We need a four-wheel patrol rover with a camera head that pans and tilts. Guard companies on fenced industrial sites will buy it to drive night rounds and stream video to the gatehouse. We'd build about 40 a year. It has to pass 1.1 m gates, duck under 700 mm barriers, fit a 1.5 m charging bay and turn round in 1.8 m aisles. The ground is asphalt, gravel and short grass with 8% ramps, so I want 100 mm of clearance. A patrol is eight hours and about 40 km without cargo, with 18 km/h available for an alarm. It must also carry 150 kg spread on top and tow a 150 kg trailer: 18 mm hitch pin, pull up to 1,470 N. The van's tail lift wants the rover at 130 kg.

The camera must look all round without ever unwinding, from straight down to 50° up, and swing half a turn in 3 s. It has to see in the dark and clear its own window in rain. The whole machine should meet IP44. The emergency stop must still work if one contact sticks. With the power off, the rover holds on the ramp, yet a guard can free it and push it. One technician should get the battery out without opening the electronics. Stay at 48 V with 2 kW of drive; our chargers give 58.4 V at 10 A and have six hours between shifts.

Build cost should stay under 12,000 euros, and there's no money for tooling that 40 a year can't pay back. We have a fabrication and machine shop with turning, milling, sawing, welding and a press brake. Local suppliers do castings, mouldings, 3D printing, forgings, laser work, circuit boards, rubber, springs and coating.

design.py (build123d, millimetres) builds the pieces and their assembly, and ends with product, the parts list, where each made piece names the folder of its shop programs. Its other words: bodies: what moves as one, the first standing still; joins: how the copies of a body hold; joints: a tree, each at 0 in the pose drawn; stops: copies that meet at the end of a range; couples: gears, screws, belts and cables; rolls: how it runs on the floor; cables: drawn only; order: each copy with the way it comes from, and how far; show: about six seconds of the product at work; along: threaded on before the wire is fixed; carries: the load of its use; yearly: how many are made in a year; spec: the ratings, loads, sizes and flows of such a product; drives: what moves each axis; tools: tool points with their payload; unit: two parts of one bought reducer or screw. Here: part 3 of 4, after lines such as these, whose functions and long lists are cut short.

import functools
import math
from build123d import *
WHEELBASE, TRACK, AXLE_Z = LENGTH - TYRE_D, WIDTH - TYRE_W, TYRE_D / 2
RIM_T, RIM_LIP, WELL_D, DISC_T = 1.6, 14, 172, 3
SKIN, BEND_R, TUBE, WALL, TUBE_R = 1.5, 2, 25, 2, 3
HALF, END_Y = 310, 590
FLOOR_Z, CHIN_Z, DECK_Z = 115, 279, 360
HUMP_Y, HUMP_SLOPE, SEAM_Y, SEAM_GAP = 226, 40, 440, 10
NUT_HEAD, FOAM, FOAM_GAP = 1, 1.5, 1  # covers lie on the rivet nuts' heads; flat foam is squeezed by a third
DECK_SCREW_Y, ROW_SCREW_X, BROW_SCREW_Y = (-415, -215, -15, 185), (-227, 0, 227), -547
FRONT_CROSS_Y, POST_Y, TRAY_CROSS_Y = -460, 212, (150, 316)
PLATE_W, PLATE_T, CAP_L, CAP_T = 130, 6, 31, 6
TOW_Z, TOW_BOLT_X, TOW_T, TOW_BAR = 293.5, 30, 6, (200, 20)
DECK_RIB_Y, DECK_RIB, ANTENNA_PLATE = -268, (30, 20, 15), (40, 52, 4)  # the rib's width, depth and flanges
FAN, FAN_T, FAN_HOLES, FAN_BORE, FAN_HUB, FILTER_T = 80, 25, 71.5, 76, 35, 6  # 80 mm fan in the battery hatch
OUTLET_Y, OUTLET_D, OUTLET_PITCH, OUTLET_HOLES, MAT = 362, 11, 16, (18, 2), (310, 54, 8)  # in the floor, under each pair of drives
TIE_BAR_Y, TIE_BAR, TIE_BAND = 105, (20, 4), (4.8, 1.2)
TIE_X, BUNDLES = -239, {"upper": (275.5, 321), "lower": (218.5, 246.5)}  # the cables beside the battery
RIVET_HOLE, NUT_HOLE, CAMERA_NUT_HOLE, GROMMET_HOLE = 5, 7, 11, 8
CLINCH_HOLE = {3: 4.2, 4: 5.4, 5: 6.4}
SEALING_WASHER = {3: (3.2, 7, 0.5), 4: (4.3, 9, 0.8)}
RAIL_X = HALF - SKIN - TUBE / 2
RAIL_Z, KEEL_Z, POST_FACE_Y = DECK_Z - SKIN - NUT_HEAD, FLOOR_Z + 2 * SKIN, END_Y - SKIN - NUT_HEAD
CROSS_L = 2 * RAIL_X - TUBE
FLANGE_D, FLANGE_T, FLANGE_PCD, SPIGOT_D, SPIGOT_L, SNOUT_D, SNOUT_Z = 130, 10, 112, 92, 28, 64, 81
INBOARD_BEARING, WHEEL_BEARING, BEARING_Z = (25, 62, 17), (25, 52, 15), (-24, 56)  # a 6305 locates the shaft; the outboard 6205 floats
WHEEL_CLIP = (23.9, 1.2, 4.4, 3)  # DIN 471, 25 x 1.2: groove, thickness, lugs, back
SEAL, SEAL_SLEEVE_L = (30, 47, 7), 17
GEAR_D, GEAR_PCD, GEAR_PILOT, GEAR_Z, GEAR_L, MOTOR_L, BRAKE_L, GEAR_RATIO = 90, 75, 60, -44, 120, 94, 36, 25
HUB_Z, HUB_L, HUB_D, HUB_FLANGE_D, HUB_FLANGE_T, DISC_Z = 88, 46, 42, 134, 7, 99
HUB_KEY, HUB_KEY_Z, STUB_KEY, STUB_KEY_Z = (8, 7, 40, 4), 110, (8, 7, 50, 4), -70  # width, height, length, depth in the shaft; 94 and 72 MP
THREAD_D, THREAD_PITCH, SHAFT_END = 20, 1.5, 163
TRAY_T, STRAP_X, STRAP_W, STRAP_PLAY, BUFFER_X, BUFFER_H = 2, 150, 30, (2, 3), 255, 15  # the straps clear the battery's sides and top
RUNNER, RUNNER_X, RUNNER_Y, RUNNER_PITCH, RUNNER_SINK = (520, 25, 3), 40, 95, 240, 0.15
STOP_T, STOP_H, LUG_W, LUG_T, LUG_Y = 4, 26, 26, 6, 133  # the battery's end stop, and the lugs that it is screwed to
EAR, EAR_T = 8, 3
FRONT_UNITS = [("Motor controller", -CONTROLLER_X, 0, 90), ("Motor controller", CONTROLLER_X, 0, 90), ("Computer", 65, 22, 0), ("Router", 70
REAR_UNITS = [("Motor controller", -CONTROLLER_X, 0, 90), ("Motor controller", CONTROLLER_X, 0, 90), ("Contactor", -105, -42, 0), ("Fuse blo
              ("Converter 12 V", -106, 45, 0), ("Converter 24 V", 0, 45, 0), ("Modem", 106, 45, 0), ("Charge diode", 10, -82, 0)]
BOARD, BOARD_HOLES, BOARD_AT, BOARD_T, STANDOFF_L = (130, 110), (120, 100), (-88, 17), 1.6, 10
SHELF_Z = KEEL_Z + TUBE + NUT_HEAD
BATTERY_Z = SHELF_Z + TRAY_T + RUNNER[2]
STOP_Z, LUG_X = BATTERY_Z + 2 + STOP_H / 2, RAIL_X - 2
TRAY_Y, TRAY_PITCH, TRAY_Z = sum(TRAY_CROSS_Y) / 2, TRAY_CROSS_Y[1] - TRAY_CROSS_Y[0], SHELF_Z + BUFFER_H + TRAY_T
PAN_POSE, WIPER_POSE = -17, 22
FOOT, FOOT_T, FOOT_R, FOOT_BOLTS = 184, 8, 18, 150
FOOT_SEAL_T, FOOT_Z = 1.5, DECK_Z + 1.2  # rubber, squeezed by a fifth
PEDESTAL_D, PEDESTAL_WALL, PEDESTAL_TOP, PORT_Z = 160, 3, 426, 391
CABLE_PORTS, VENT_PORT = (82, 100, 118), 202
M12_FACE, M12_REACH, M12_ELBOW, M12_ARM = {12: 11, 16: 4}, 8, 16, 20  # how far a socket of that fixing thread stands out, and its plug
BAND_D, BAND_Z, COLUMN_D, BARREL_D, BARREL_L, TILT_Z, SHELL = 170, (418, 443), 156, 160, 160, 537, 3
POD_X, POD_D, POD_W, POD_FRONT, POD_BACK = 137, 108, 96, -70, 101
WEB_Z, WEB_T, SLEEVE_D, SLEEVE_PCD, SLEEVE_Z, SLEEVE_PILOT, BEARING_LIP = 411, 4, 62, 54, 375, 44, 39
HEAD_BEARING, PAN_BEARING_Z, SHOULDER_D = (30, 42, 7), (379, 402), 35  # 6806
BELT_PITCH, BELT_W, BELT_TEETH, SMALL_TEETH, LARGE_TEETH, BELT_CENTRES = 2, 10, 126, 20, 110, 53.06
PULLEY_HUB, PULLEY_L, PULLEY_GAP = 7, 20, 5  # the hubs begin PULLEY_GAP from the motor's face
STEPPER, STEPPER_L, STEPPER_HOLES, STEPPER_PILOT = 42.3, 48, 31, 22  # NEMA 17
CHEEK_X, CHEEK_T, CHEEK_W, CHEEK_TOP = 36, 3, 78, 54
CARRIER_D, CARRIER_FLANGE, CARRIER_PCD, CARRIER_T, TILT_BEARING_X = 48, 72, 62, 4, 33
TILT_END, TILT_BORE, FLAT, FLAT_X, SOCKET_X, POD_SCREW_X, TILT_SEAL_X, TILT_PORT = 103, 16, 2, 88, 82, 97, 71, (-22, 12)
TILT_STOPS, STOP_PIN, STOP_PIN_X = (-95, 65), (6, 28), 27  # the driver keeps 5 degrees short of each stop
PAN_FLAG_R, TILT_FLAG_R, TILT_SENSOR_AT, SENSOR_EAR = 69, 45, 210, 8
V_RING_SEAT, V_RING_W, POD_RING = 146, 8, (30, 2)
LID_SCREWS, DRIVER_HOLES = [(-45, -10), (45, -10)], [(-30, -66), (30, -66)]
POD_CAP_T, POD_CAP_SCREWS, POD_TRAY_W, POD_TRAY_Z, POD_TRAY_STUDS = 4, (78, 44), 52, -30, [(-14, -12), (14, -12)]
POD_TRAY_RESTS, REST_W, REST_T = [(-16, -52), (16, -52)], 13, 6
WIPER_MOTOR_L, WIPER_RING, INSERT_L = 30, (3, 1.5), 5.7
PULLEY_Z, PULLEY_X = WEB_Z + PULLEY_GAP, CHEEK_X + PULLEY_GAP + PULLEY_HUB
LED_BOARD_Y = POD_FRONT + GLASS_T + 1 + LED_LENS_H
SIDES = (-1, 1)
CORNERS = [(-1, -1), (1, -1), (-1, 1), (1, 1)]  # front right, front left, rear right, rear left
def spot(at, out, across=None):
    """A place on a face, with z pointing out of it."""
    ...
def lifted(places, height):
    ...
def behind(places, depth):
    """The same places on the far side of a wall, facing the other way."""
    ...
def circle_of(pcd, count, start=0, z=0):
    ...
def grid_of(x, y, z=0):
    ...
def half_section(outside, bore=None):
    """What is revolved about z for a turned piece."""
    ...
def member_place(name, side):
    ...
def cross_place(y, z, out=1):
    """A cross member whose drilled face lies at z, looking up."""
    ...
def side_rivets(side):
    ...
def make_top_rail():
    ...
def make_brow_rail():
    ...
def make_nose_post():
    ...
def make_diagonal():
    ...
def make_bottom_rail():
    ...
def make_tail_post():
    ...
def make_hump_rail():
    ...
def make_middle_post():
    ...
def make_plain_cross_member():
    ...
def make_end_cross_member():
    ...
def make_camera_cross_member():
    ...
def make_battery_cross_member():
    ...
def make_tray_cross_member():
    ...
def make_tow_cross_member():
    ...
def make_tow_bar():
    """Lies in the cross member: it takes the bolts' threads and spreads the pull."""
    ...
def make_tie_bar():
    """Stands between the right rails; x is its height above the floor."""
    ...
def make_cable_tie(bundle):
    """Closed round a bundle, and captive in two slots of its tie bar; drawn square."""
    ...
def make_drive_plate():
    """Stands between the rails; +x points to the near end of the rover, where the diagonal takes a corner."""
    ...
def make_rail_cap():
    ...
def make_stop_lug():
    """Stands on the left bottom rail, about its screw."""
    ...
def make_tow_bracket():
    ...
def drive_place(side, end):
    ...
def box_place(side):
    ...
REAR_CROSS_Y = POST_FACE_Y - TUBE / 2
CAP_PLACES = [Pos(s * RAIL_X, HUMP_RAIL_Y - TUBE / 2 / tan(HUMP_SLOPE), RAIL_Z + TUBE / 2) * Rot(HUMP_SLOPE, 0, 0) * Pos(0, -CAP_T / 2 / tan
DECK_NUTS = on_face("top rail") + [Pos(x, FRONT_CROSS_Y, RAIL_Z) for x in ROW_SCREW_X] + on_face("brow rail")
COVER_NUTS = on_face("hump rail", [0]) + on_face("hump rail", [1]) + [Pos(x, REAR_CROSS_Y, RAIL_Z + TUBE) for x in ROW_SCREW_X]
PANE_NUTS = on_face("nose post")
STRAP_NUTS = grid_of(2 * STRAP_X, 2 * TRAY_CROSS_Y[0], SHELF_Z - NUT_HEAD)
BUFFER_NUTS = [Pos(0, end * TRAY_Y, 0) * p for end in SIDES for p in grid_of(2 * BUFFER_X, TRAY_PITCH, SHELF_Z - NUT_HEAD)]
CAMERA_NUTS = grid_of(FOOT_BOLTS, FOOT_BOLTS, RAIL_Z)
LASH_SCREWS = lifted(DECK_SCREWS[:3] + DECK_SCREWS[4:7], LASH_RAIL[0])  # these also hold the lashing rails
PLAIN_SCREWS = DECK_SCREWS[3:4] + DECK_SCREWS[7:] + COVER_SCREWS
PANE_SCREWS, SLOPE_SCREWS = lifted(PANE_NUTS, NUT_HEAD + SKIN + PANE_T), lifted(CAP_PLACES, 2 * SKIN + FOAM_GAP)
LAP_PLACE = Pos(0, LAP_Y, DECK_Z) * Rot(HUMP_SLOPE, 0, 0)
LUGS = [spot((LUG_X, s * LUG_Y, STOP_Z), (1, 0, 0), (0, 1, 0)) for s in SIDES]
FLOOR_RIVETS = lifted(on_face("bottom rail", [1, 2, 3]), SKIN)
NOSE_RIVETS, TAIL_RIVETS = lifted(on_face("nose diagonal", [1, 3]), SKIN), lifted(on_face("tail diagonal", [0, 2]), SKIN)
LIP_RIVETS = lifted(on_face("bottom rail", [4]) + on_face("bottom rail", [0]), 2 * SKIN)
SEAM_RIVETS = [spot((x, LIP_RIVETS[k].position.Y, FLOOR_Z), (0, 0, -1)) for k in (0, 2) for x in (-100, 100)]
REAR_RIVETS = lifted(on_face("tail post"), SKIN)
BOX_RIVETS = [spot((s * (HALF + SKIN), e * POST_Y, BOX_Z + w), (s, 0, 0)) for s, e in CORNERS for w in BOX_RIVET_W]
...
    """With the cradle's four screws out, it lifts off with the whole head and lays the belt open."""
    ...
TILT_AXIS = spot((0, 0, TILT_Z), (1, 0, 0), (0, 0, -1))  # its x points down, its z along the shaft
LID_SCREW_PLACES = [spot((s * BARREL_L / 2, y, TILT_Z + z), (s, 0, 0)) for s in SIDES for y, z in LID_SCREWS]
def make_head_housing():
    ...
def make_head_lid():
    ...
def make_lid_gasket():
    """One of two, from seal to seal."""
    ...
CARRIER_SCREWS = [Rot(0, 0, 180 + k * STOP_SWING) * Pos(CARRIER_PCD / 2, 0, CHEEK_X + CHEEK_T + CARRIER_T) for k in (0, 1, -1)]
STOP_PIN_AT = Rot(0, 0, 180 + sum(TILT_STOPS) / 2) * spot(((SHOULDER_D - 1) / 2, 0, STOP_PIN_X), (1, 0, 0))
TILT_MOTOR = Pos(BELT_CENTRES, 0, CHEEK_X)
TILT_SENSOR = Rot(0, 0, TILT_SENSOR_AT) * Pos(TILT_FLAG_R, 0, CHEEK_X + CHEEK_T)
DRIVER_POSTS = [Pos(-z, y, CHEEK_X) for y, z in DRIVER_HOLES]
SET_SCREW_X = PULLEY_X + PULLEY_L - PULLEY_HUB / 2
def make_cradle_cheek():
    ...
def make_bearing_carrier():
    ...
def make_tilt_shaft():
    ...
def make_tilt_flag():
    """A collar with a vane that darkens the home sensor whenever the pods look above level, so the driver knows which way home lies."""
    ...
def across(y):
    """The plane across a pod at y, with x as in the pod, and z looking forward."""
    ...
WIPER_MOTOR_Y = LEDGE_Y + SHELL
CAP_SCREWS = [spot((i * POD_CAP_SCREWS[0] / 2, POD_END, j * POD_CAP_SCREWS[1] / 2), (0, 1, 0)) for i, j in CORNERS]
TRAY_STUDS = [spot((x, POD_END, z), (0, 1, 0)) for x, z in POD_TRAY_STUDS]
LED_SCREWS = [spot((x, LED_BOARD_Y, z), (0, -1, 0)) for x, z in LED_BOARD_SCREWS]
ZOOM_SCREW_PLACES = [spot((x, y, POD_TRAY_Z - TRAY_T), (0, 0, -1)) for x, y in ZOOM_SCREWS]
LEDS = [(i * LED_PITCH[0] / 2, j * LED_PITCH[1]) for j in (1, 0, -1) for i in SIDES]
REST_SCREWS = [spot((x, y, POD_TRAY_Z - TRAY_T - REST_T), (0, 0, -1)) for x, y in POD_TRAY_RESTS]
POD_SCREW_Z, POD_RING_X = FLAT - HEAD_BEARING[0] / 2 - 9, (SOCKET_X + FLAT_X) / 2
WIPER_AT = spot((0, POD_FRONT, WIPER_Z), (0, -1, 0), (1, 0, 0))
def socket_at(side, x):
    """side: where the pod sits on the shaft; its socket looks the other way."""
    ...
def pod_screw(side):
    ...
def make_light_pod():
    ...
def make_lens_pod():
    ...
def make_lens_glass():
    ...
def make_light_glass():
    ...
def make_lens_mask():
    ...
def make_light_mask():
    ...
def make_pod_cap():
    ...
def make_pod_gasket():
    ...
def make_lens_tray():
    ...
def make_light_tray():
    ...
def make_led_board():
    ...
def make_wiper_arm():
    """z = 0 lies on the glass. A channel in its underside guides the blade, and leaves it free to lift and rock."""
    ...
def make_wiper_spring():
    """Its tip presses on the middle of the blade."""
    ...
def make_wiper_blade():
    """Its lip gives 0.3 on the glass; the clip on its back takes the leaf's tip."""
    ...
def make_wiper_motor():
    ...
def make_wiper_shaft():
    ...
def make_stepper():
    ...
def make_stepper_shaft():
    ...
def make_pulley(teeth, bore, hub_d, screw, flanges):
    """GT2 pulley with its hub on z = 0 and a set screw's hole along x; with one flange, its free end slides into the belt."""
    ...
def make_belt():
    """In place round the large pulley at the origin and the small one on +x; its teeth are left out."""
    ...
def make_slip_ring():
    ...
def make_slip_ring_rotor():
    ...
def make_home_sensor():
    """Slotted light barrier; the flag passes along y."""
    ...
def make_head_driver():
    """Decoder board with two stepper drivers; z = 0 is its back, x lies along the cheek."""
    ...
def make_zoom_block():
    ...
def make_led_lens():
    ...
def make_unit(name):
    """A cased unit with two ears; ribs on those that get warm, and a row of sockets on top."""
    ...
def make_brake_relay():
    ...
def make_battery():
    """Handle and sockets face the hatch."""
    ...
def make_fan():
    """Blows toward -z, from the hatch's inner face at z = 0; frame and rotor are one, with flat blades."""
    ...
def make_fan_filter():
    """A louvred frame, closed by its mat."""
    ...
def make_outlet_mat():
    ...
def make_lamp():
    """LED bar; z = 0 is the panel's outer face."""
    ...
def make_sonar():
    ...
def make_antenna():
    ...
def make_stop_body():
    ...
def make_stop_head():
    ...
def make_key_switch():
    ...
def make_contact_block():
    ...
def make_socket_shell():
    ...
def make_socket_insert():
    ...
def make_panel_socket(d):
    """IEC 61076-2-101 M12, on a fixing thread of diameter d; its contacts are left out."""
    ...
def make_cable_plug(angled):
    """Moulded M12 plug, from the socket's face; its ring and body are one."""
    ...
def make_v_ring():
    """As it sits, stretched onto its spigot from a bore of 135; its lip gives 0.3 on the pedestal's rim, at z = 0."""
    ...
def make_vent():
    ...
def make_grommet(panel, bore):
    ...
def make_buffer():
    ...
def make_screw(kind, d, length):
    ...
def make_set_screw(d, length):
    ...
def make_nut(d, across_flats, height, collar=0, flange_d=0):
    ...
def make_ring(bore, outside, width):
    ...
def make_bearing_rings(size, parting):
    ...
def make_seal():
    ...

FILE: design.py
def make_key(key):
    """Lies along z with its foot on x = 0."""
    with BuildPart() as piece:
        with BuildSketch(Plane(origin=(0, 0, 0), x_dir=(0, 0, 1), z_dir=(1, 0, 0))):
            SlotOverall(key[2], key[0])
        extrude(amount=key[1])
    return piece.part


def make_circlip(groove, thickness, lug, back):
    inner, hole, wide, gap = groove / 2, 2, 4, 4.2
    eye = (gap + wide) / 2
    with BuildPart() as clip:
        with BuildSketch() as flat:
            with Locations((0, 0.2 * back)):
                Circle(inner + 0.8 * back)
            with Locations((-eye, -0.6 * inner), (eye, -0.6 * inner)):
                Rectangle(wide, inner + lug, align=(Align.CENTER, Align.MAX))
            Circle(inner + lug, mode=Mode.INTERSECT)
            Circle(inner, mode=Mode.SUBTRACT)
            Rectangle(gap, inner + 2 * lug, align=(Align.CENTER, Align.MAX), mode=Mode.SUBTRACT)
            fillet(flat.vertices(), 0.15 * back)
            with Locations(*[(s * eye, -math.sqrt((inner + lug - hole) ** 2 - eye**2)) for s in SIDES]):
                Circle(hole / 2, mode=Mode.SUBTRACT)
        extrude(amount=thickness)
    return clip.part


def make_rivet(grip):
    """A blind rivet as set."""
    d, head, rim, crown, bulb, bore = 4.8, 10.1, 0.7, 2, 7, 2.95
    with BuildPart() as rivet:
        with BuildSketch(Plane.XZ):
            with BuildLine():
                Polyline((head / 2, rim), (head / 2, 0), (d / 2, 0), (d / 2, -grip))
                Spline((d / 2, -grip), (bulb / 2, -grip - 0.4 * d), (0.54 * d, -grip - d), tangents=((1, 0), (-0.2, -1)))
                Polyline((0.54 * d, -grip - d), (bore / 2, -grip - d), (bore / 2, crown))
                ThreePointArc((bore / 2, crown), (0.32 * head, rim + 0.72 * (crown - rim)), (head / 2, rim))
            make_face()
        revolve(axis=Axis.Z)
    return rivet.part


def make_rivet_nut(d, body, length):
    with BuildPart() as nut:
        revolve(half_section([(body, -length, 0, 0.4, 0), (body + 3, 0, NUT_HEAD, 0, 0)], [(d, -length, -length / 2, 0, 0), (d + 0.6, -length / 2, NUT_HEAD, 0, 0)]), Axis.Z)
    return nut.part


def make_clinch_nut(d):
    wide, high = {3: (6.3, 1.5), 4: (7.9, 2), 5: (8.7, 2)}[d]
    with BuildPart() as nut:
        revolve(half_section([(CLINCH_HOLE[d], -0.9, 0, 0, 0), (wide, 0, high, 0, 0)], [(d, -0.9, high, 0, 0)]), Axis.Z)
    return nut.part


def make_stud(d, length, head=None):
    """Without the knurl or the ribs under its head."""
    with BuildPart() as stud:
        revolve(half_section(([(head[0], -head[1], 0, 0.5, 0)] if head else []) + [(d, 0, length, 0, 0.12 * d)]), Axis.Z)
    return stud.part


def make_dowel(d, length):
    with BuildPart() as pin:
        revolve(half_section([(d, 0, length, 0.4, 0.4)]), Axis.Z)
    return pin.part


def make_o_ring(bore, cord):
    with BuildPart() as ring:
        Torus((bore + cord) / 2, cord / 2)
    return ring.part


def make_insert():
    with BuildPart() as insert:
        revolve(half_section([(4, -INSERT_L, 0, 0, 0)], [(3, -INSERT_L, 0, 0, 0)]), Axis.Z)
    return insert.part


# ======================================================================== Where the groups stand
DRIVES = [drive_place(*c) for c in CORNERS]
TYRES = [spot((s * TRACK / 2, e * WHEELBASE / 2, AXLE_Z), (1, 0, 0), (0, -1, 0)) * Rot(0, 0, turn) for (s, e), turn in zip(CORNERS, (10, 18, 10, 0))]
FRONT_TRAY, REAR_TRAY = (Pos(0, e * TRAY_Y, TRAY_Z) for e in SIDES)
BOARD_PLACE = FRONT_TRAY * Pos(*BOARD_AT, STANDOFF_L - TRAY_T)
UNIT_SCREWS = [FRONT_TRAY * p for p in unit_screws(FRONT_UNITS)] + [REAR_TRAY * p for p in unit_screws(REAR_UNITS)]
RIGHT_BOX, LEFT_BOX = box_place(-1), box_place(1)
SOCKET = RIGHT_BOX * SOCKET_AT
PADS = [spot((s * PAD_X, 0, STOP_Z), (-s, 0, 0), (0, 1, 0)) for s in SIDES]
RUNNER_SCREWS = [Pos(0, 0, SHELF_Z) * runner * p for runner in RUNNERS for p in RUNNER_HOLES]
PAN = Rot(0, 0, PAN_POSE)
CHEEKS = [PAN * Rot(0, 0, 180) * TILT_AXIS, PAN * TILT_AXIS]  # right, left
PODS = LENS_POD, LIGHT_POD = [PAN * Pos(s * POD_X, 0, TILT_Z) for s in SIDES]
STEPPERS = [PAN_MOTOR, CHEEKS[1] * TILT_MOTOR]
LARGE_PULLEYS = [PAN * Pos(0, 0, PULLEY_Z), CHEEKS[1] * Pos(0, 0, PULLEY_X + PULLEY_L) * Rot(180, 0, 0)]
SENSORS = [PAN_SENSOR, CHEEKS[0] * TILT_SENSOR]
DRIVER = CHEEKS[0] * Pos(-DRIVER_HOLES[0][1], 0, CHEEK_X + STANDOFF_L)
LED_PLACE = LIGHT_POD * across(LED_BOARD_Y + BOARD_T).location
WIPER = LENS_POD * WIPER_AT * Rot(0, 0, 180 - WIPER_POSE)
PORTS = [port(a) for a in (*CABLE_PORTS, VENT_PORT)]
POD_SCREWS = [pod * pod_screw(side) for side, pod in zip(SIDES, PODS)]
PEDESTAL_PLUGS, REAR_PLUGS = lifted(PORTS[:3], M12_FACE[12]), lifted(REAR_SOCKETS, M12_FACE[16])
PORT_NUT_DEPTH = PEDESTAL_D / 2 - math.sqrt((PEDESTAL_D / 2 - PEDESTAL_WALL) ** 2 - 9**2)  # the nut's flats bear on the curved wall


def each(groups, places):
    return [g * p for g in groups for p in places]


def copies(places, piece):
    return [p * piece for p in places]


def on_trays(name):
    return each([FRONT_TRAY], unit_places(FRONT_UNITS, name)) + each([REAR_TRAY], unit_places(REAR_UNITS, name))


def units(name):
    return copies(on_trays(name), make_unit(name))


def set_screw_at(flat, length):
    return [spot((flat + length, 0, PULLEY_HUB / 2), (1, 0, 0))]


if __name__ == "__main__":
    wheel_outer, wheel_inner = make_bearing_rings(WHEEL_BEARING, 33.6)
    inboard_outer, inboard_inner = make_bearing_rings(INBOARD_BEARING, 36.6)
    head_outer, head_inner = make_bearing_rings(HEAD_BEARING, 34)
    head_bearings = [Pos(0, 0, z) for z in PAN_BEARING_Z] + lifted(CHEEKS, TILT_BEARING_X)
    button = functools.cache(lambda d, length: make_screw("ISO7380", d, length))
    assembly = Compound(children=[
        *copies([member_place("top rail", s) for s in SIDES], make_top_rail()),  # Top rail
        *copies([member_place("bottom rail", s) for s in SIDES], make_bottom_rail()),  # Bottom rail
        *copies([member_place("brow rail", s) for s in SIDES], make_brow_rail()),  # Brow rail
        *copies([member_place("hump rail", s) for s in SIDES], make_hump_rail()),  # Hump rail
        *copies([member_place("nose post", s) for s in SIDES], make_nose_post()),  # Nose post
        *copies([member_place("tail post", s) for s in SIDES], make_tail_post()),  # Tail post
        *copies([member_place(n, s) for n in ("nose diagonal", "tail diagonal") for s in SIDES], make_diagonal()),  # Diagonal
        *copies([spot((s * RAIL_X, e * POST_Y - TUBE / 2, KEEL_Z + TUBE), (1, 0, 0), (0, 0, 1)) for s, e in CORNERS], make_middle_post()),  # Middle post

        *copies([spot((s * (HALF - SKIN - PLATE_T / 2), e * WHEELBASE / 2, AXLE_Z), (e, 0, 0), (0, e, 0)) for s, e in CORNERS], make_drive_plate()),  # Drive plate
        *copies(CAP_PLACES, make_rail_cap()),  # Rail cap
        *copies(LUGS, make_stop_lug()),  # Stop lug
        *copies([cross_place(FRONT_CROSS_Y, RAIL_Z), cross_place(REAR_CROSS_Y, RAIL_Z + TUBE)], make_end_cross_member()),  # End cross member
        *copies([cross_place(e * FOOT_BOLTS / 2, RAIL_Z) for e in SIDES], make_camera_cross_member()),  # Camera cross member
        *copies([cross_place(POST_Y, RAIL_Z), cross_place(SEAM_Y, RAIL_Z + TUBE)], make_plain_cross_member()),  # Plain cross member
        *copies([cross_place(e * TRAY_CROSS_Y[0], KEEL_Z + TUBE) for e in SIDES], make_battery_cross_member()),  # Battery cross member
        *copies([cross_place(e * TRAY_CROSS_Y[1], KEEL_Z + TUBE) for e in SIDES], make_tray_cross_member()),  # Tray cross member
        Pos(-CROSS_L / 2, POST_FACE_Y, TOW_Z) * make_tow_cross_member(),  # Tow cross member-1
        Pos(0, POST_FACE_Y - WALL, TOW_Z) * make_tow_bar(),  # Tow bar-1
        *copies([spot((-CROSS_L / 2, e * TIE_BAR_Y, 0), (-1, 0, 0), (0, 0, 1)) for e in SIDES], make_tie_bar()),  # Tie bar
        *copies([Pos(0, e * TIE_BAR_Y, 0) for e in SIDES], make_cable_tie("upper")),  # Upper cable tie
        *copies([Pos(0, e * TIE_BAR_Y, 0) for e in SIDES], make_cable_tie("lower")),  # Lower cable tie
        *copies(DECK_NUTS + COVER_NUTS + PANE_NUTS + STRAP_NUTS + BUFFER_NUTS, make_rivet_nut(5, NUT_HOLE, 12)),  # Rivet nut M5
        *copies(CAMERA_NUTS, make_rivet_nut(8, CAMERA_NUT_HOLE, 16)),  # Rivet nut M8
        make_floor(),  # Floor-1
        *copies([Pos(0, end * OUTLET_Y, KEEL_Z) for end in SIDES], make_outlet_mat()),  # Outlet mat
        *copies([Rot(0, 0, 0), Rot(0, 0, 180)], make_chin_plate()),  # Chin plate
        *copies([Pos(SKIN - 2 * HALF, 0, 0), Pos(0, 0, 0)], make_side_panel()),  # Side panel
        make_rear_panel(),  # Rear panel-1
        *copies([box_place(s) * Rot(90 - 90 * s * e, 0, 0) for s, e in CORNERS], make_box_cheek()),  # Box cheek
        *copies(FLOOR_RIVETS + NOSE_RIVETS + TAIL_RIVETS + side_rivets(-1) + side_rivets(1) + REAR_RIVETS, make_rivet(SKIN + WALL)),  # Skin rivet
        *copies(LIP_RIVETS + BOX_RIVETS, make_rivet(2 * SKIN + WALL)),  # Long rivet
        *copies(SEAM_RIVETS, make_rivet(2 * SKIN)),  # Seam rivet
        Pos(0, POST_FACE_Y + SKIN, TOW_Z) * Rot(0, 180, 0) * make_tow_bracket(),  # Tow bracket-1
        *copies(TOW_BOLTS, make_screw("ISO4762", 8, 20)),  # Tow bolt
        Pos(0, 0, RAIL_Z) * make_deck_gasket(),  # Deck gasket-1
        BROW_PLACE * make_brow_gasket(),  # Brow gasket-1
        Pos(0, 0, RAIL_Z + TUBE) * make_cover_gasket(),  # Cover gasket-1
        make_deck(),  # Deck-1
        Pos(0, DECK_RIB_Y, DECK_Z - SKIN) * make_deck_rib(),  # Deck rib-1
        LAP_PLACE * make_lap_gasket(),  # Lap gasket-1
        *copies(lifted(CAP_PLACES, SKIN), make_ring(5.3, 10, FOAM_GAP)),  # Lap washer
        make_hump_cover(),  # Hump cover-1
        make_rear_cover(),  # Rear cover-1
        *copies([Pos(s * RAIL_X, DECK_SCREW_Y[1], DECK_Z) * Rot(0, 0, 90 - 90 * s) for s in SIDES], make_lashing_rail()),  # Lashing rail
        *copies(PLAIN_SCREWS + lifted(STRAP_NUTS, NUT_HEAD + TRAY_T + SKIN) + SLOPE_SCREWS, button(5, 16)),  # Cover screw
        *copies(LASH_SCREWS, button(5, 20)),  # Lashing screw
        *copies(each([RIGHT_BOX, LEFT_BOX], BOX_SCREWS) + lifted(BUFFER_NUTS, NUT_HEAD + BUFFER_H + TRAY_T), button(5, 8)),  # Short screw M5
        *copies(behind(each([RIGHT_BOX, LEFT_BOX], BOX_SCREWS), 2 * SKIN), make_clinch_nut(5)),  # Clinch nut M5
        make_lamp_panel(),  # Lamp panel-1
        make_lamp_pane(),  # Lamp pane-1
        *copies(PANE_SCREWS, button(5, 20)),  # Pane screw
        *copies(HEADLAMPS, make_lamp()),  # Headlamp
        *copies(TAIL_LAMPS, make_lamp()),  # Tail lamp
        *copies(lifted(HEADLAMPS + TAIL_LAMPS, -SKIN - FOAM_GAP), make_lamp_gasket()),  # Lamp gasket
        *copies(behind(LAMP_STUD_PLACES + each(PODS, TRAY_STUDS), 0), make_stud(4, 12)),  # Stud M4
        *copies(behind(LAMP_STUD_PLACES, SKIN + EAR_T) + behind(each(PODS, TRAY_STUDS), POD_CAP_T + TRAY_T) + behind(each([LEFT_BOX], FAN_SCREWS), SKIN + FAN_T),
                make_nut(4, 7, 3.2, 1.8)),  # Lock nut M4
        *copies(SONARS, make_sonar()),  # Ultrasonic sensor
        *copies(behind(SONARS, SKIN), make_nut(18, 24, 4)),  # Sensor nut
        *copies(REAR_SOCKETS, make_panel_socket(16)),  # Rear socket
        *copies(REAR_PLUGS, make_cable_plug(True)),  # Rear plug
        ANTENNAS[0] * make_antenna(),  # Cellular antenna-1
        ANTENNAS[1] * make_antenna(),  # Satellite antenna-1
        *copies(lifted(ANTENNAS, -SKIN), make_antenna_plate()),  # Antenna plate
        *copies(behind(REAR_SOCKETS, SKIN) + behind(ANTENNAS, SKIN + ANTENNA_PLATE[2]), make_nut(16, 24, 8)),  # Thin nut M16
        *copies([spot((s * HALF, 0, DECK_Z - 4.5), (s, 0, 0), (0, 1, 0)) for s in SIDES], make_box_seal()),  # Box seal
        RIGHT_BOX * make_switch_cover(),  # Switch cover-1
        LEFT_BOX * make_battery_hatch(),  # Battery hatch-1
        LEFT_BOX * FAN_AT * Pos(0, 0, -SKIN) * make_fan(),  # Fan-1
        LEFT_BOX * FAN_AT * make_fan_filter(),  # Fan filter-1
        *copies(lifted(each([LEFT_BOX], FAN_SCREWS), FILTER_T), button(4, 40)),  # Fan screw
        RIGHT_BOX * STOP_AT * make_stop_body(),  # Stop button body-1
        RIGHT_BOX * STOP_AT * make_stop_head(),  # Stop button head-1
        RIGHT_BOX * KEY_AT * make_key_switch(),  # Key switch-1
        *copies(behind(each([RIGHT_BOX], [STOP_AT, KEY_AT]), SKIN), make_ring(22, 29, 6)),  # Switch nut
        RIGHT_BOX * STOP_AT * make_contact_block(),  # Stop button contacts-1
        RIGHT_BOX * KEY_AT * make_contact_block(),  # Key switch contacts-1
        RIGHT_BOX * GROMMET_AT * make_grommet(SKIN, 4.2),  # Grommet-1
        SOCKET * make_socket_shell(),  # Socket shell-1
        SOCKET * make_socket_insert(),  # Socket insert-1
        Pos(0, 0, SHELF_Z) * make_battery_tray(),  # Battery tray-1
        *copies(lifted(RUNNERS, SHELF_Z), make_battery_runner()),  # Battery runner
        *copies(lifted(RUNNER_SCREWS, RUNNER[2] - RUNNER_SINK), make_screw("ISO10642", 3, 8)),  # Runner screw
        *copies(PADS, make_battery_pad()),  # Battery pad
        Pos(0, 0, BATTERY_Z) * make_battery(),  # Battery-1
        *copies([Pos(s * STRAP_X, 0, SHELF_Z + TRAY_T) for s in SIDES], make_battery_strap()),  # Battery strap
        make_battery_stop(),  # Battery stop-1
        *copies(lifted(LUGS, STOP_T), make_screw("ISO4762", 6, 16)),  # Battery screw
        *copies(lifted(BUFFER_NUTS, NUT_HEAD), make_buffer()),  # Rubber mount
        FRONT_TRAY * make_front_tray(),  # Front tray-1
        REAR_TRAY * make_rear_tray(),  # Rear tray-1
        *units("Motor controller"),  # Motor controller
        *units("Computer"),  # Computer
        *units("Router"),  # Router
        *units("Receiver"),  # Receiver
        *units("Contactor"),  # Contactor
        *units("Fuse block"),  # Fuse block
        *units("Converter 12 V"),  # Converter 12 V
        *units("Converter 24 V"),  # Converter 24 V
        *units("Modem"),  # Modem
        *units("Charge diode"),  # Charge diode
        BOARD_PLACE * make_controller_board(),  # Controller board-1
        BOARD_PLACE * Pos(0, 0, BOARD_T) * make_brake_relay(),  # Brake relay-1
        *copies(lifted(each([FRONT_TRAY], BOARD_POSTS), -TRAY_T) + each(CHEEKS[:1], DRIVER_POSTS), make_ring(3, CLINCH_HOLE[3], STANDOFF_L)),  # Standoff
        *copies(lifted(UNIT_SCREWS, EAR_T) + [SOCKET * Pos(x, y, 2) for x, y in SOCKET_SCREWS], button(4, 8)),  # Unit screw
        *copies(behind(UNIT_SCREWS, TRAY_T) + behind([SOCKET * Pos(x, y) for x, y in SOCKET_SCREWS], SKIN) + behind(each(CHEEKS, CARRIER_SCREWS), CARRIER_T + CHEEK_T)
                + each([PAN], TABLE_NUTS), make_clinch_nut(4)),  # Clinch nut M4
        *copies(DRIVES, make_axle_housing()),  # Axle housing
        *copies(DRIVES, make_motor_bell()),  # Motor bell
        *copies(DRIVES, make_wheel_shaft()),  # Wheel shaft
        *copies(lifted(DRIVES, BEARING_Z[0]), inboard_outer),  # Inboard bearing outer ring
        *copies(lifted(DRIVES, BEARING_Z[0]), inboard_inner),  # Inboard bearing inner ring
        *copies(lifted(DRIVES, GROOVE_Z + 0.05), make_circlip(*WHEEL_CLIP)),  # Wheel circlip
        *copies(lifted(DRIVES, BEARING_Z[1]), wheel_outer),  # Wheel bearing outer ring
        *copies(lifted(DRIVES, BEARING_Z[1]), wheel_inner),  # Wheel bearing inner ring
        *copies(lifted(DRIVES, SLEEVE_START), make_ring(WHEEL_BEARING[0], SEAL[0], SEAL_SLEEVE_L)),  # Seal sleeve
        *copies(behind(DRIVES, -SNOUT_Z) + behind(CHEEKS, -TILT_SEAL_X - SEAL[2]), make_seal()),  # Lip seal
        *copies(each(DRIVES, [Pos(WHEEL_BEARING[0] / 2 - STUB_KEY[3], 0, STUB_KEY_Z)]), make_key(STUB_KEY)),  # Coupling key
        *copies(each(DRIVES, [Pos(WHEEL_BEARING[0] / 2 - HUB_KEY[3], 0, HUB_KEY_Z)]), make_key(HUB_KEY)),  # Hub key
        *copies(DRIVES, make_gearbox_case()),  # Gearbox case
        *copies(DRIVES, make_gearbox_output()),  # Gearbox output
        *copies(DRIVES, make_motor_case()),  # Motor case
        *copies(DRIVES, make_motor_rotor()),  # Motor rotor
        *copies(DRIVES, make_brake()),  # Brake
        *copies(each(DRIVES, TIE_SCREWS), make_screw("ISO4762", 6, 70)),  # Tie screw
        *copies(each(DRIVES, FLANGE_SCREWS), make_screw("ISO4762", 6, 20)),  # Flange screw
        *copies(DRIVES, make_hub()),  # Hub
        *copies(lifted(each(DRIVES, STUDS), -HUB_FLANGE_T), make_stud(10, 25, (16, 4))),  # Wheel stud
        *copies(lifted(DRIVES, HUB_Z + HUB_L), make_ring(21, 37, 3)),  # Hub washer
        *copies(lifted(DRIVES, HUB_Z + HUB_L + 3), make_nut(THREAD_D, 30, 18, 6)),  # Hub nut
        *copies(lifted(DRIVES, TRACK / 2 - HALF), make_rim()),  # Rim
        *copies(TYRES, make_tyre()),  # Tyre
        *copies(lifted(each(DRIVES, STUDS), DISC_T), make_nut(10, 15, 10, flange_d=21)),  # Wheel nut
        Pos(0, 0, DECK_Z) * make_foot_gasket(),  # Foot gasket-1
        Pos(0, 0, FOOT_Z) * make_camera_foot(),  # Camera foot-1
        *copies(grid_of(FOOT_BOLTS, FOOT_BOLTS, FOOT_Z + FOOT_T), make_screw("ISO10642", 8, 30)),  # Foot screw
        make_pedestal(),  # Pedestal-1
        make_pedestal_web(),  # Pedestal web-1
        WEB_GROMMET * make_grommet(WEB_T, 3.2),  # Web grommet-1
        *copies(PORTS[:3], make_panel_socket(12)),  # Pedestal socket
        *copies(PEDESTAL_PLUGS, make_cable_plug(False)),  # Pedestal plug
        PORTS[3] * make_vent(),  # Vent-1
        *copies(behind(PORTS, PORT_NUT_DEPTH), make_nut(12, 18, 6)),  # Thin nut M12
        make_pan_sleeve(),  # Pan sleeve-1
        make_bearing_retainer(),  # Bearing retainer-1
        Pos(0, 0, PAN_BEARING_Z[0] + HEAD_BEARING[2]) * make_bearing_spacer(),  # Bearing spacer-1
        *copies(head_bearings, head_outer),  # Head bearing outer ring
        *copies(head_bearings, head_inner),  # Head bearing inner ring
        PAN * make_pan_spindle(),  # Pan spindle-1
        PAN * make_pan_table(),  # Pan table-1
        Pos(0, 0, BEARING_TOP) * make_pulley_collar(),  # Pulley collar-1
        Pos(0, 0, CLIP_Z + 0.05) * make_circlip(*PAN_CLIP),  # Circlip-1
        Pos(0, 0, SLEEVE_Z - 3) * make_slip_ring(),  # Slip ring-1
        Pos(0, 0, SLEEVE_Z - 3) * make_slip_ring_rotor(),  # Slip ring rotor-1
        *copies(STEPPERS, make_stepper()),  # Stepper
        *copies(STEPPERS, make_stepper_shaft()),  # Stepper shaft
        *copies(lifted(STEPPERS, PULLEY_GAP), make_pulley(SMALL_TEETH, 5, 16, 3, 1)),  # Small pulley
        *copies(LARGE_PULLEYS, make_pulley(LARGE_TEETH, HEAD_BEARING[0], 44, 4, 2)),  # Large pulley
        *copies(each(lifted(STEPPERS, PULLEY_GAP), set_screw_at(2, 5)), make_set_screw(3, 5)),  # Set screw M3
        *copies(each(LARGE_PULLEYS, set_screw_at(HEAD_BEARING[0] / 2 - SET_FLAT, 8)), make_set_screw(4, 8)),  # Set screw M4
        *copies(each(STEPPERS, [Pos(-BELT_CENTRES, 0, PULLEY_GAP + (PULLEY_HUB + PULLEY_L) / 2)]), make_belt()),  # Belt
        *copies(SENSORS, make_home_sensor()),  # Home sensor
        PAN * make_head_housing(),  # Head housing-1
        Pos(0, 0, PEDESTAL_TOP) * make_v_ring(),  # Pan seal-1
        PAN * make_head_lid(),  # Head lid-1
        *copies([PAN, PAN * Rot(0, 0, 180)], make_lid_gasket()),  # Lid gasket
        *copies(CHEEKS, make_cradle_cheek()),  # Cradle cheek
        *copies(each([PAN], CHEEK_SCREWS), button(5, 16)),  # Cradle screw
        *copies(CHEEKS, make_bearing_carrier()),  # Bearing carrier
        CHEEKS[1] * make_tilt_shaft(),  # Tilt shaft-1
        CHEEKS[1] * STOP_PIN_AT * Pos(0, 0, (TILT_BORE - SHOULDER_D + 1) / 2) * make_dowel(*STOP_PIN),  # Stop pin-1
        *copies(each(CHEEKS[1:], CARRIER_SCREWS[1:]), button(4, 20)),  # Stop screw
        CHEEKS[0] * make_tilt_flag(),  # Tilt flag-1
        CHEEKS[0] * spot((HEAD_BEARING[0] / 2 - SET_FLAT + 9.5, 0, SET_SCREW_X), (1, 0, 0)) * make_screw("TAPPING", 2.9, 9.5),  # Flag screw-1
        DRIVER * make_head_driver(),  # Head driver-1
        LENS_POD * make_lens_pod(),  # Lens pod-1
        LIGHT_POD * make_light_pod(),  # Light pod-1
        *copies(POD_SCREWS, make_screw("ISO4762", 4, 14)),  # Pod screw
        *copies(lifted(POD_SCREWS, -SEALING_WASHER[4][2]), make_ring(*SEALING_WASHER[4])),  # Sealing washer M4
        *copies(each([LENS_POD], REST_SCREWS), make_ring(*SEALING_WASHER[3])),  # Sealing washer M3
        *copies([pod * socket_at(side, POD_RING_X) for side, pod in zip(SIDES, PODS)], make_o_ring(*POD_RING)),  # Pod seal
        *copies(PODS, make_pod_gasket()),  # Pod gasket
        *copies(PODS, make_pod_cap()),  # Pod cap
        LENS_POD * make_lens_tray(),  # Lens tray-1
        LIGHT_POD * make_light_tray(),  # Light tray-1
        LENS_POD * make_zoom_block(),  # Zoom block-1
        LED_PLACE * make_led_board(),  # LED board-1
        *copies([LED_PLACE * Pos(x, y, BOARD_T) for x, y in LEDS], make_led_lens()),  # LED lens
        LENS_POD * make_lens_mask(),  # Lens mask-1
        LIGHT_POD * make_light_mask(),  # Light mask-1
        LENS_POD * make_lens_glass(),  # Lens glass-1
        LIGHT_POD * make_light_glass(),  # Light glass-1
        LENS_POD * WIPER_AT * Pos(0, 0, POD_FRONT - WIPER_MOTOR_Y) * make_wiper_motor(),  # Wiper motor-1
        WIPER * Pos(0, 0, POD_FRONT - WIPER_MOTOR_Y) * make_wiper_shaft(),  # Wiper shaft-1
        WIPER * Pos(0, 0, POD_FRONT - WIPER_MOTOR_Y + 1) * make_o_ring(*WIPER_RING),  # Wiper seal-1
        WIPER * make_wiper_arm(),  # Wiper arm-1
        WIPER * make_wiper_spring(),  # Wiper spring-1
        WIPER * make_wiper_blade(),  # Wiper blade-1
        *copies(lifted(each([PAN], LID_SCREW_PLACES), -SHELL) + lifted(each(PODS, CAP_SCREWS), -POD_CAP_T), make_insert()),  # Insert M3
        *copies(behind([SENSORS[1] * Pos(0, SENSOR_EAR)], CHEEK_T) + behind(each([LIGHT_POD], LED_SCREWS), BOARD_T + TRAY_T) + behind(each([LENS_POD], REST_SCREWS), REST_T + TRAY_T)
                + behind(RUNNER_SCREWS, TRAY_T), make_clinch_nut(3)),  # Clinch nut M3
        *copies(each([BOARD_PLACE], grid_of(*BOARD_HOLES, BOARD_T)) + lifted(each(CHEEKS[:1], DRIVER_POSTS), STANDOFF_L + BOARD_T) + each(STEPPERS[1:], grid_of(STEPPER_HOLES, STEPPER_HOLES, CHEEK_T))
                + each([LIGHT_POD], LED_SCREWS) + each([LENS_POD], ZOOM_SCREW_PLACES), button(3, 6)),  # Screw M3x6
        *copies(each(STEPPERS[:1], grid_of(STEPPER_HOLES, STEPPER_HOLES, WEB_T)) + each(SENSORS, [Pos(0, SENSOR_EAR, 2)]) + each([PAN], LID_SCREW_PLACES), button(3, 8)),  # Screw M3x8
        *copies(SLEEVE_SCREWS + each(PODS, CAP_SCREWS), button(3, 10)),  # Screw M3x10
        *copies(RING_SCREWS + lifted(each([LENS_POD], REST_SCREWS), SEALING_WASHER[3][2]), button(3, 12)),  # Screw M3x12
        *copies(each([PAN], TABLE_SCREWS) + each(CHEEKS, CARRIER_SCREWS)[:4], button(4, 10)),  # Screw M4x10
    ])


# ======================================================================== The product
def n(name, *numbers):
    """Copies of a piece, by number; a pair (first, last) stands for the run between them."""
    runs = [range(k[0], k[1] + 1) if isinstance(k, tuple) else [k] for k in numbers or (1,)]
    return [f"{name}-{k}" for run in runs for k in run]


def of(corner, *names, count=1):
    """The copies that belong to one wheel drive, 1 to 4."""
    return [c for name in names for c in n(name, (count * (corner - 1) + 1, count * corner))]


def at(place, x=0, y=0, z=0):
    return [round(v, 3) for v in (place * Pos(x, y, z)).position]


def way(place, x=0, y=0, z=1):
    return [round(b - a, 5) for a, b in zip(place.position, (place * Pos(x, y, z)).position)]


def made(name, material, finish):
    return {"folder": name.lower().replace(" ", "_"), "material": material, "finish": finish, **({"flexible": True} if "spring steel" in material else {})}


def bought(name, material, finish, grams, *threads):
    return {"bought": name, "material": material, "finish": finish, "grams": grams, **({"threads": list(threads)} if threads else {})}


def thread(male, d, pitch, start, end, place=Location()):
    return {"male": male, "d": d, "pitch": pitch, "from": at(place, z=start), "to": at(place, z=end)}


def rivet(length, grip):
    return {**bought(f"steel blind rivet 4.8 x {length}, dome, zinc steel, grip {grip}", "mild steel", "zinc steel", 2), "set": True}


BLACK, DECK_PAINT, WHITE = "#161616 paint", "#3a3534 paint", "#e6e4e2 paint"
GEAR_MOTOR = f"brushless motor 48 V 500 W from 3000 to 5500 rpm with Hall sensors, hollow-shaft planetary gearbox {GEAR_RATIO}:1 for 120 N m, and spring brake 24 V 4 N m"
STEPPER_NAME, STOP_NAME = "hybrid stepper motor NEMA 17, 48 long, 0.55 N m, 1.7 A, D shaft 5", "emergency stop button, panel hole 22, tall 40 mm mushroom, twist release, 2 NC 10 A"
RING_NAME, WIPER_NAME = "capsule slip ring 22 mm, 18 ways, 2 A each", "micro gear motor 12 x 10 with Hall encoder, 12 V, 30 rpm, 0.15 N m"
THIN_BEARING, SOCKET_NAME = "thin section bearing 30 x 42 x 7, radial, 2.9 kN", "panel charging socket 2 poles 50 A with service port, which has two poles for 24 V 5 A"
KEY_NAME, INBOARD_NAME = "key switch, panel hole 22, flush barrel, off and on, 1 NO 6 A", "deep groove ball bearing 6305-2RS, 25 x 62 x 17"
TUBES = ["Top rail", "Bottom rail", "Brow rail", "Hump rail", "Nose post", "Tail post", "Diagonal", "Middle post", "End cross member", "Camera cross member", "Plain cross member",
         "Battery cross member", "Tray cross member", "Tow cross member"]

MADE = [
    ("mild steel S235", BLACK, TUBES + ["Drive plate", "Rail cap", "Stop lug", "Tow bar", "Tie bar", "Tow bracket", "Antenna plate", "Battery stop", "Lashing rail"]),
    ("steel DC01", BLACK, ["Floor", "Chin plate", "Side panel", "Rear panel", "Box cheek", "Switch cover", "Battery hatch", "Battery strap"]),
    ("steel DC01", DECK_PAINT, ["Deck", "Deck rib", "Hump cover", "Rear cover", "Lamp panel"]),
    ("acrylic", "clear", ["Lamp pane"]),
    ("acrylic", "black plastic", ["Lens mask", "Light mask"]),
    ("foam", "black foam", ["Deck gasket", "Brow gasket", "Lap gasket", "Cover gasket", "Box seal", "Lamp gasket", "Battery pad"]),
    ("foam", "white foam", ["Lid gasket", "Pod gasket"]),
    ("rubber EPDM", "black rubber", ["Foot gasket"]),
    ("acetal (POM)", "white plastic", ["Battery runner"]),
    ("stainless spring steel 301", "stainless steel", ["Wiper spring"]),
    ("aluminium 5052-H32", "aluminium", ["Battery tray", "Front tray", "Rear tray", "Pan table", "Cradle cheek", "Lens tray", "Light tray"]),
    ("aluminium 5052-H32", WHITE, ["Camera foot", "Pedestal web", "Pod cap"]),
    ("aluminium 6061-T6", WHITE, ["Pedestal"]),
    ("aluminium 6061-T6", "aluminium", ["Axle housing", "Motor bell", "Pan sleeve", "Bearing retainer", "Bearing spacer", "Pulley collar", "Pan spindle", "Bearing carrier", "Tilt shaft"]),
    ("steel C45", "blackened steel", ["Wheel shaft"]),
    ("steel C45", "black steel", ["Hub"]),
    ("PA12", WHITE, ["Head housing", "Head lid", "Lens pod", "Light pod", "Wiper arm"]),
    ("PA12", "black plastic", ["Tilt flag"]),
    ("FR4", "green", ["Controller board"]),
    ("FR4", "white", ["LED board"]),
]
# Screws without a lock nut are set with medium threadlocker
STANDARD = {
    "Tow bolt": "ISO4762 M8x20", "Wiper seal": "ORING 3x1.5", "Cover screw": "ISO7380 M5x16", "Short screw M5": "ISO7380 M5x8", "Pane screw": "ISO7380 M5x20", "Cradle screw": "ISO7380 M5x16",
    "Clinch nut M5": "CLINCH M5", "Clinch nut M4": "CLINCH M4", "Clinch nut M3": "CLINCH M3", "Stud M4": "STUD M4x12", "Lock nut M4": "ISO10511 M4", "Standoff": "STANDOFF M3x10",
    "Thin nut M16": "ISO4035 M16x1.5", "Thin nut M12": "ISO4035 M12x1.5", "Unit screw": "ISO7380 M4x8", "Tie screw": "ISO4762 M6x70", "Flange screw": "ISO4762 M6x20",
    "Wheel bearing outer ring": "BEARING 6205", "Wheel bearing inner ring": "BEARING 6205", "Hub washer": "ISO7089 M20", "Hub nut": "ISO10511 M20x1.5", "Foot screw": "ISO10642 M8x30",
    "Set screw M3": "ISO4026 M3x5", "Set screw M4": "ISO4026 M4x8", "Flag screw": "TAPPING 2.9x9.5", "Pod screw": "ISO4762 M4x14", "Insert M3": f"INSERT M3x{INSERT_L}",
    "Screw M3x6": "ISO7380 M3x6", "Screw M3x8": "ISO7380 M3x8", "Screw M3x10": "ISO7380 M3x10", "Screw M3x12": "ISO7380 M3x12", "Screw M4x10": "ISO7380 M4x10",
    "Lashing screw": "ISO7380 M5x20", "Lap washer": "ISO7089 M5", "Fan screw": "ISO7380 M4x40", "Runner screw": "ISO10642 M3x8", "Battery screw": "ISO4762 M6x16", "Stop pin": "ISO2338 6x28", "Stop screw": "ISO7380 M4x20",
    "Sealing washer M4": "NYLON M4", "Sealing washer M3": "NYLON M3", "Pod seal": "ORING 30x2",
}
FINISHES = {name: "black steel" if name.startswith("Hub") else "zinc steel" for name, size in STANDARD.items() if size.startswith("ISO")}
SET_HOLE = spot((0, 0, PULLEY_HUB / 2), (1, 0, 0))
BOUGHT = {
    "Rivet nut M5": bought("blind rivet nut M5, flat head, sheet 0.5-3, steel", "zinc steel", "zinc steel", 2, thread(False, 5, 0.8, -6, -12)),
    "Rivet nut M8": bought("blind rivet nut M8, low flat head, sheet 0.5-3, steel", "zinc steel", "zinc steel", 6, thread(False, 8, 1.25, -8, -16)),
    "Skin rivet": rivet(8, "2 to 4"), "Seam rivet": rivet(8, "2 to 4"), "Long rivet": rivet(10, "4 to 6"),
    "Headlamp": bought("LED lamp bar 24 V 12 W, white with amber indicator", "PC", "white plastic", 150),
    "Tail lamp": bought("LED lamp bar 24 V 5 W: tail, brake and indicator", "PC", "red plastic", 130),
    "Ultrasonic sensor": bought("ultrasonic sensor M18, 24 V, 3 m, IP67", "PBT", "black plastic", 20, thread(True, 18, 1, 0, -30)),
    "Sensor nut": bought("panel nut M18 x 1", "PA6", "black plastic", 2, thread(False, 18, 1, 0, 4)),
    **{f"{where} socket": bought(f"M12 panel socket 4 A, IP67, fixing thread M{d} x 1.5 with its seal, coded for its cable", "brass", "nickel", grams, thread(True, d, 1.5, 0, -10),
                                 thread(False, 12, 1, M12_FACE[d], M12_FACE[d] - M12_REACH - 0.5)) for where, d, grams in (("Pedestal", 12, 14), ("Rear", 16, 16))},
    **{f"{where} plug": bought(f"moulded M12 cable plug 4 A, {form}, IP67, coded for its cable", "PA6", "black plastic", 12, thread(True, 12, 1, 0, -M12_REACH))
       for where, form in (("Pedestal", "straight"), ("Rear", "angled"))},
    "Fan": bought("axial fan 80 x 80 x 25, 24 V 2 W, 64 m3/h, with a plug in its lead", "PBT", "black plastic", 80),
    "Fan filter": bought("louvred filter cover with mat for an 80 mm fan, IP54", "ABS", "black plastic", 25),
    "Outlet mat": bought("open-cell filter mat 8 mm, cut to size, with a self-adhesive rim", "foam", "black foam", 4),
    "Vent": bought("pressure vent M12 x 1.5, IP68", "PA6", "light grey plastic", 3, thread(True, 12, 1.5, 0, -10)),
    "Grommet": bought("rubber grommet, hole 8, cable 4, panel 1.5", "rubber", "black rubber", 0.3),
    **{f"{bundle.title()} cable tie": {**bought("nylon cable tie 4.8 x 300, cut off", "PA6", "black plastic", 1.3), "flexible": True} for bundle in BUNDLES},
    "Web grommet": bought("rubber grommet, hole 8, cable 3, panel 4", "rubber", "black rubber", 0.4),
    "Cellular antenna": bought("flat 4G and Wi-Fi antenna, 62 x 30, stud M16, two leads", "ABS", "black plastic", 110, thread(True, 16, 1.5, 0, -14)),
    "Satellite antenna": bought("flat GNSS and 2.4 GHz radio antenna, 62 x 30, stud M16, two leads", "ABS", "black plastic", 110, thread(True, 16, 1.5, 0, -14)),
    "Stop button body": bought(STOP_NAME, "PA6", "black plastic", 14, thread(True, 22, 1.5, 0, -13)),
    "Stop button head": bought(STOP_NAME, "PA6", "red plastic", 14),
    "Key switch": bought(KEY_NAME, "zinc", "chrome", 45, thread(True, 22, 1.5, 0, -13)),
    "Switch nut": bought("fixing ring M22 x 1.5", "PA6", "grey plastic", 3, thread(False, 22, 1.5, 0, 6)),
    "Stop button contacts": bought(STOP_NAME, "PA6", "grey plastic", 28),
    "Key switch contacts": bought(KEY_NAME, "PA6", "grey plastic", 28),
    "Socket shell": bought(SOCKET_NAME, "aluminium", "aluminium", 110),
    "Socket insert": bought(SOCKET_NAME, "PC", "#b5443c plastic", 50),
    "Battery": bought("LiFePO4 battery 48 V 50 Ah with protection board, thermistor, 100 A fuse, plug sockets and a bar handle", "cells in an aluminium case", "#27508c paint", 20000),
    "Rubber mount": bought("rubber buffer mount 15 x 15 M5, stud 12 mm and tapped hole", "rubber", "black rubber", 7, thread(True, 5, 0.8, 0, -12), thread(False, 5, 0.8, BUFFER_H, BUFFER_H - 7)),
    "Motor controller": bought("field-oriented brushless motor controller 48 V with field weakening, 20 A rated, 50 A peak, CAN, enable input", "aluminium", "aluminium", 480),
    "Computer": bought("fanless computer 12 V 25 W", "aluminium", "dark grey paint", 750),
    "Router": bought("Ethernet router with Wi-Fi and an antenna socket, 12 V 5 W", "aluminium", "grey paint", 170),
    "Receiver": bought("radio control receiver 2.4 GHz with an antenna socket, 5 V, PPM", "ABS", "black plastic", 20),
    "Contactor": bought("contactor 48 V 200 A with precharge resistor, coil 24 V 7 W", "PA6", "black plastic", 400),
    "Fuse block": bought("fuse block 58 V with return bar: 4 x 40 A, 2 x 10 A, 1 x 30 A", "PA6", "black plastic", 270),
    "Charge diode": bought("ideal diode module 80 V 50 A, with a through terminal for the return", "aluminium", "aluminium", 50),
    "Brake relay": bought("circuit board relay, coil 24 V, 1 NO 8 A at 30 V DC", "PBT", "black plastic", 13),
    "Converter 12 V": bought("DC-DC converter 48 V to 12 V 10 A", "aluminium", "aluminium", 280),
    "Converter 24 V": bought("DC-DC converter 48 V to 24 V 10 A", "aluminium", "aluminium", 280),
    "Modem": bought("4G modem with GNSS receiver, 12 V 5 W", "aluminium", "blue paint", 130),
    "Seal sleeve": bought("hardened inner ring IR 25 x 30 x 17", "bearing steel", "ground steel", 28),
    "Lip seal": bought("rotary shaft seal 30 x 47 x 7, type A, nbr", "rubber", "black rubber", 15),
    "Inboard bearing outer ring": bought(INBOARD_NAME, "bearing steel", "ground steel", 165),
    "Inboard bearing inner ring": bought(INBOARD_NAME, "bearing steel", "ground steel", 65),
    "Wheel circlip": {**bought("shaft circlip DIN 471 25 x 1.2, groove 23.9 x 1.3", "spring steel", "blackened spring steel", 1.9), "flexible": True},
    "Coupling key": bought("parallel key 8 x 7 x 50, round ends, DIN 6885", "steel C45", "bright steel", 21.2),
    "Hub key": bought("parallel key 8 x 7 x 40, round ends, DIN 6885", "steel C45", "bright steel", 16.8),
    "Gearbox case": bought(GEAR_MOTOR, "steel", "blackened steel", 1900, *[thread(False, 6, 1, 0, -19, p) for p in circle_of(GEAR_PCD, 4, 45, GEAR_Z)]),
    "Gearbox output": bought(GEAR_MOTOR, "steel", "bright steel", 1100),
    "Motor case": bought(GEAR_MOTOR, "aluminium and laminated steel", "black paint", 1500),
    "Motor rotor": bought(GEAR_MOTOR, "steel", "bright steel", 600),
    "Brake": bought(GEAR_MOTOR, "steel", "zinc steel", 800),
    "Wheel stud": bought("knurled wheel stud M10 x 1.25 x 25", "steel", "black steel", 21, thread(True, 10, 1.25, HUB_FLANGE_T + 1, 25)),
    "Wheel nut": bought("flange nut M10 x 1.25", "steel", "black steel", 11, thread(False, 10, 1.25, 0, 10)),
    "Rim": bought("steel rim 8 x 5.5, 4 x 110, with valve", "steel", "black paint", 1830),
    "Tyre": bought("pneumatic tyre 19 x 7.00-8, tubeless, knobby", "rubber", "#262524 rubber", 3800),
    "Head bearing outer ring": bought(THIN_BEARING, "bearing steel", "ground steel", 15),
    "Head bearing inner ring": bought(THIN_BEARING, "bearing steel", "ground steel", 10),
    "Circlip": {**bought("shaft circlip DIN 471 30 x 1.5, groove 28.6 x 1.6", "spring steel", "blackened spring steel", 3.2), "flexible": True},
    "Slip ring": bought(RING_NAME, "PC", "black plastic", 28),
    "Slip ring rotor": bought(RING_NAME, "PC", "black plastic", 6),
    "Stepper": bought(STEPPER_NAME, "aluminium and laminated steel", "black paint", 340, *[thread(False, 3, 0.5, 0, -4.5, p) for p in grid_of(STEPPER_HOLES, STEPPER_HOLES)]),
    "Stepper shaft": bought(STEPPER_NAME, "stainless steel 303", "ground steel", 10),
    "Small pulley": bought("timing pulley GT2, 20 teeth, 10 mm belt, bore 5, one flange", "aluminium 6061", "aluminium", 7, thread(False, 3, 0.5, 2.5, 8, SET_HOLE)),
    "Large pulley": bought("timing pulley GT2, 110 teeth, 10 mm belt, bore 30", "aluminium 6061", "aluminium", 120, thread(False, 4, 0.7, 15, 22, SET_HOLE)),
    "Belt": {**bought(f"timing belt round-tooth {BELT_PITCH} mm, {BELT_W} wide, endless, {BELT_TEETH * BELT_PITCH} long, {BELT_TEETH} teeth", "rubber", "black rubber", 3.2), "flexible": True},
    "Home sensor": bought("slotted light barrier 5 V", "PC", "black plastic", 1.5),
    "Head driver": bought("pan-tilt decoder board 24 V, RS485, two stepper drivers 2 A and a wiper output on a supply of their own, 12 V and LED outputs", "FR4", "green plastic", 35),
    "Zoom block": bought("IP camera block, 30x zoom, 12 V 6 W", "glass and plastic", "#2c2c30 plastic", 320, *[thread(False, 3, 0.5, -TRAY_T, -TRAY_T - 6, p) for p in ZOOM_SCREW_PLACES]),
    "LED lens": bought("collimator lens 20 mm, 30 degrees, mirrored", "acrylic", "chrome", 2.5),
    "Lens glass": bought("toughened glass 2 mm, cut to size with a notch", "glass", "clear", 34),
    "Light glass": bought("toughened glass 2 mm, cut to size", "glass", "clear", 35),
    "Wiper motor": bought(WIPER_NAME, "steel", "zinc steel", 9),
    "Wiper shaft": bought(WIPER_NAME, "steel", "bright steel", 1),
    "Wiper blade": bought("wiper blade 56 mm, rubber on a steel spine, with a rocking clip at its middle", "rubber", "black rubber", 1),
    "Pan seal": bought("V-ring seal VL-150, nbr, greased", "rubber", "black rubber", 12),
}

WHEELS = ["front right", "front left", "rear right", "rear left"]
BODIES = {"frame": []}
for k, wheel in enumerate(WHEELS, 1):
    BODIES[f"{wheel} wheel"] = (of(k, "Wheel shaft", "Inboard bearing inner ring", "Wheel circlip", "Wheel bearing inner ring", "Seal sleeve", "Coupling key", "Hub key", "Gearbox output")
                                + of(k, "Hub", "Hub washer", "Hub nut", "Rim", "Tyre") + of(k, "Wheel stud", "Wheel nut", count=4))
    BODIES[f"{wheel} rotor"] = of(k, "Motor rotor")
BODIES["head"] = (n("Pan spindle") + n("Pan table") + n("Lid gasket", 1, 2) + n("Pulley collar") + n("Circlip") + n("Slip ring rotor") + n("Large pulley") + n("Set screw M4") + n("Head bearing inner ring", 1, 2) + n("Head housing") + n("Head lid")
                  + n("Cradle cheek", 1, 2) + n("Cradle screw", (1, 4)) + n("Bearing carrier", 1, 2) + n("Head bearing outer ring", 3, 4) + n("Lip seal", 5, 6) + n("Stepper", 2) + n("Belt", 2)
                  + n("Home sensor", 2) + n("Head driver") + n("Standoff", 5, 6) + n("Insert M3", (1, 4)) + n("Clinch nut M3") + n("Clinch nut M4", (29, 38)) + n("Screw M3x6", (5, 10))
                  + n("Screw M3x8", (6, 10)) + n("Screw M4x10", (1, 8)) + n("Stop screw", 1, 2) + n("Pan seal"))
BODIES["pods"] = (n("Tilt shaft") + n("Head bearing inner ring", 3, 4) + n("Large pulley", 2) + n("Set screw M4", 2) + n("Tilt flag") + n("Flag screw") + n("Lens pod") + n("Light pod") + n("Pod screw", 1, 2)
                  + n("Pod gasket", 1, 2) + n("Pod cap", 1, 2) + n("Lens tray") + n("Light tray") + n("Zoom block") + n("LED board") + n("LED lens", (1, 6)) + n("Lens mask") + n("Light mask")
                  + n("Lens glass") + n("Light glass") + n("Wiper motor") + n("Insert M3", (5, 12)) + n("Clinch nut M3", (2, 5)) + n("Wiper seal") + n("Screw M3x6", (11, 14))
                  + n("Screw M3x10", (4, 11)) + n("Stud M4", (9, 12)) + n("Lock nut M4", (9, 12)) + n("Stop pin") + n("Pod seal", 1, 2) + n("Sealing washer M4", 1, 2) + n("Sealing washer M3", 1, 2)
                  + n("Screw M3x12", 4, 5))
for k, axis in enumerate(("pan", "tilt"), 1):
    BODIES[f"{axis} pinion"] = n("Stepper shaft", k) + n("Small pulley", k) + n("Set screw M3", k)
BODIES["wiper"] = n("Wiper shaft") + n("Wiper arm") + n("Wiper spring") + n("Wiper blade")
BODIES["stop button"] = n("Stop button head")


def joined(how, *pairs):
    return [[a, b, how] for many, b in pairs for a in many]


JOINS = []
for k in (1, 2):  # MIG welds of the right and the left side frame, and of the cross members to it; those under the skin are dressed flush
    top, bottom, brow, hump, nose, tail = (f"{name}-{k}" for name in TUBES[:6])
    JOINS += joined("weld", ([brow, hump, tail] + n("Middle post", k, k + 2) + n("Drive plate", k, k + 2) + n("End cross member") + n("Camera cross member", 1, 2) + n("Plain cross member"), top),
                    (n("Diagonal", k, k + 2) + n("Middle post", k, k + 2) + n("Drive plate", k, k + 2) + n("Battery cross member", 1, 2) + n("Tray cross member", 1, 2), bottom),
                    ([brow] + n("Diagonal", k), nose), (n("Diagonal", k + 2) + n("Tow cross member"), tail), (n("Rail cap", k) + n("End cross member", 2) + n("Plain cross member", 2), hump))
    JOINS += joined("crimp", (n("Rivet nut M5", (4 * k - 3, 4 * k)), top), (n("Rivet nut M5", 11 + k), brow), (n("Rivet nut M5", 13 + k, 15 + k), hump), (n("Rivet nut M5", (19 + 2 * k, 20 + 2 * k)), nose),
                    (n("Rivet nut M5", (9 * k, 9 * k + 2)), f"End cross member-{k}"), (n("Rivet nut M8", 2 * k - 1, 2 * k), f"Camera cross member-{k}"),
                    (n("Rivet nut M5", 23 + 2 * k, 24 + 2 * k, 29 + 2 * k, 30 + 2 * k), f"Battery cross member-{k}"), (n("Rivet nut M5", 23 + 6 * k, 24 + 6 * k), f"Tray cross member-{k}"))
    JOINS += joined("press", (n("Clinch nut M4", (26 + 3 * k, 28 + 3 * k)), f"Cradle cheek-{k}"))
    JOINS += joined("glue", (n("Head bearing outer ring", k), "Pan sleeve-1"), (n("Head bearing inner ring", k), "Pan spindle-1"),
                    (n("Head bearing outer ring", k + 2), f"Bearing carrier-{k}"), (n("Head bearing inner ring", k + 2), "Tilt shaft-1"))
CHEEK_NUTS = {1: (5, 8), 2: (9, 12), 3: (1, 4), 4: (13, 16)}
for k in (1, 2, 3, 4):
    JOINS += joined("press", (of(k, "Inboard bearing inner ring", "Wheel bearing inner ring", "Seal sleeve"), f"Wheel shaft-{k}"), (of(k, "Lip seal"), f"Axle housing-{k}"),
                    (of(k, "Wheel stud", count=4), f"Hub-{k}"), (of(k, "Tyre"), f"Rim-{k}"), (n("Clinch nut M5", CHEEK_NUTS[k]), f"Box cheek-{k}"))
JOINS += joined("weld", (n("Camera foot") + n("Pedestal web"), "Pedestal-1"))  # TIG, from below
JOINS += joined("weld", (n("Tie bar", 1, 2), "Top rail-1"), (n("Tie bar", 1, 2), "Bottom rail-1"), (n("Stop lug", 1, 2), "Bottom rail-2"), (n("Tow bar"), "Tow cross member-1"),
                (n("Deck rib"), "Deck-1"))  # the rib by spot welds
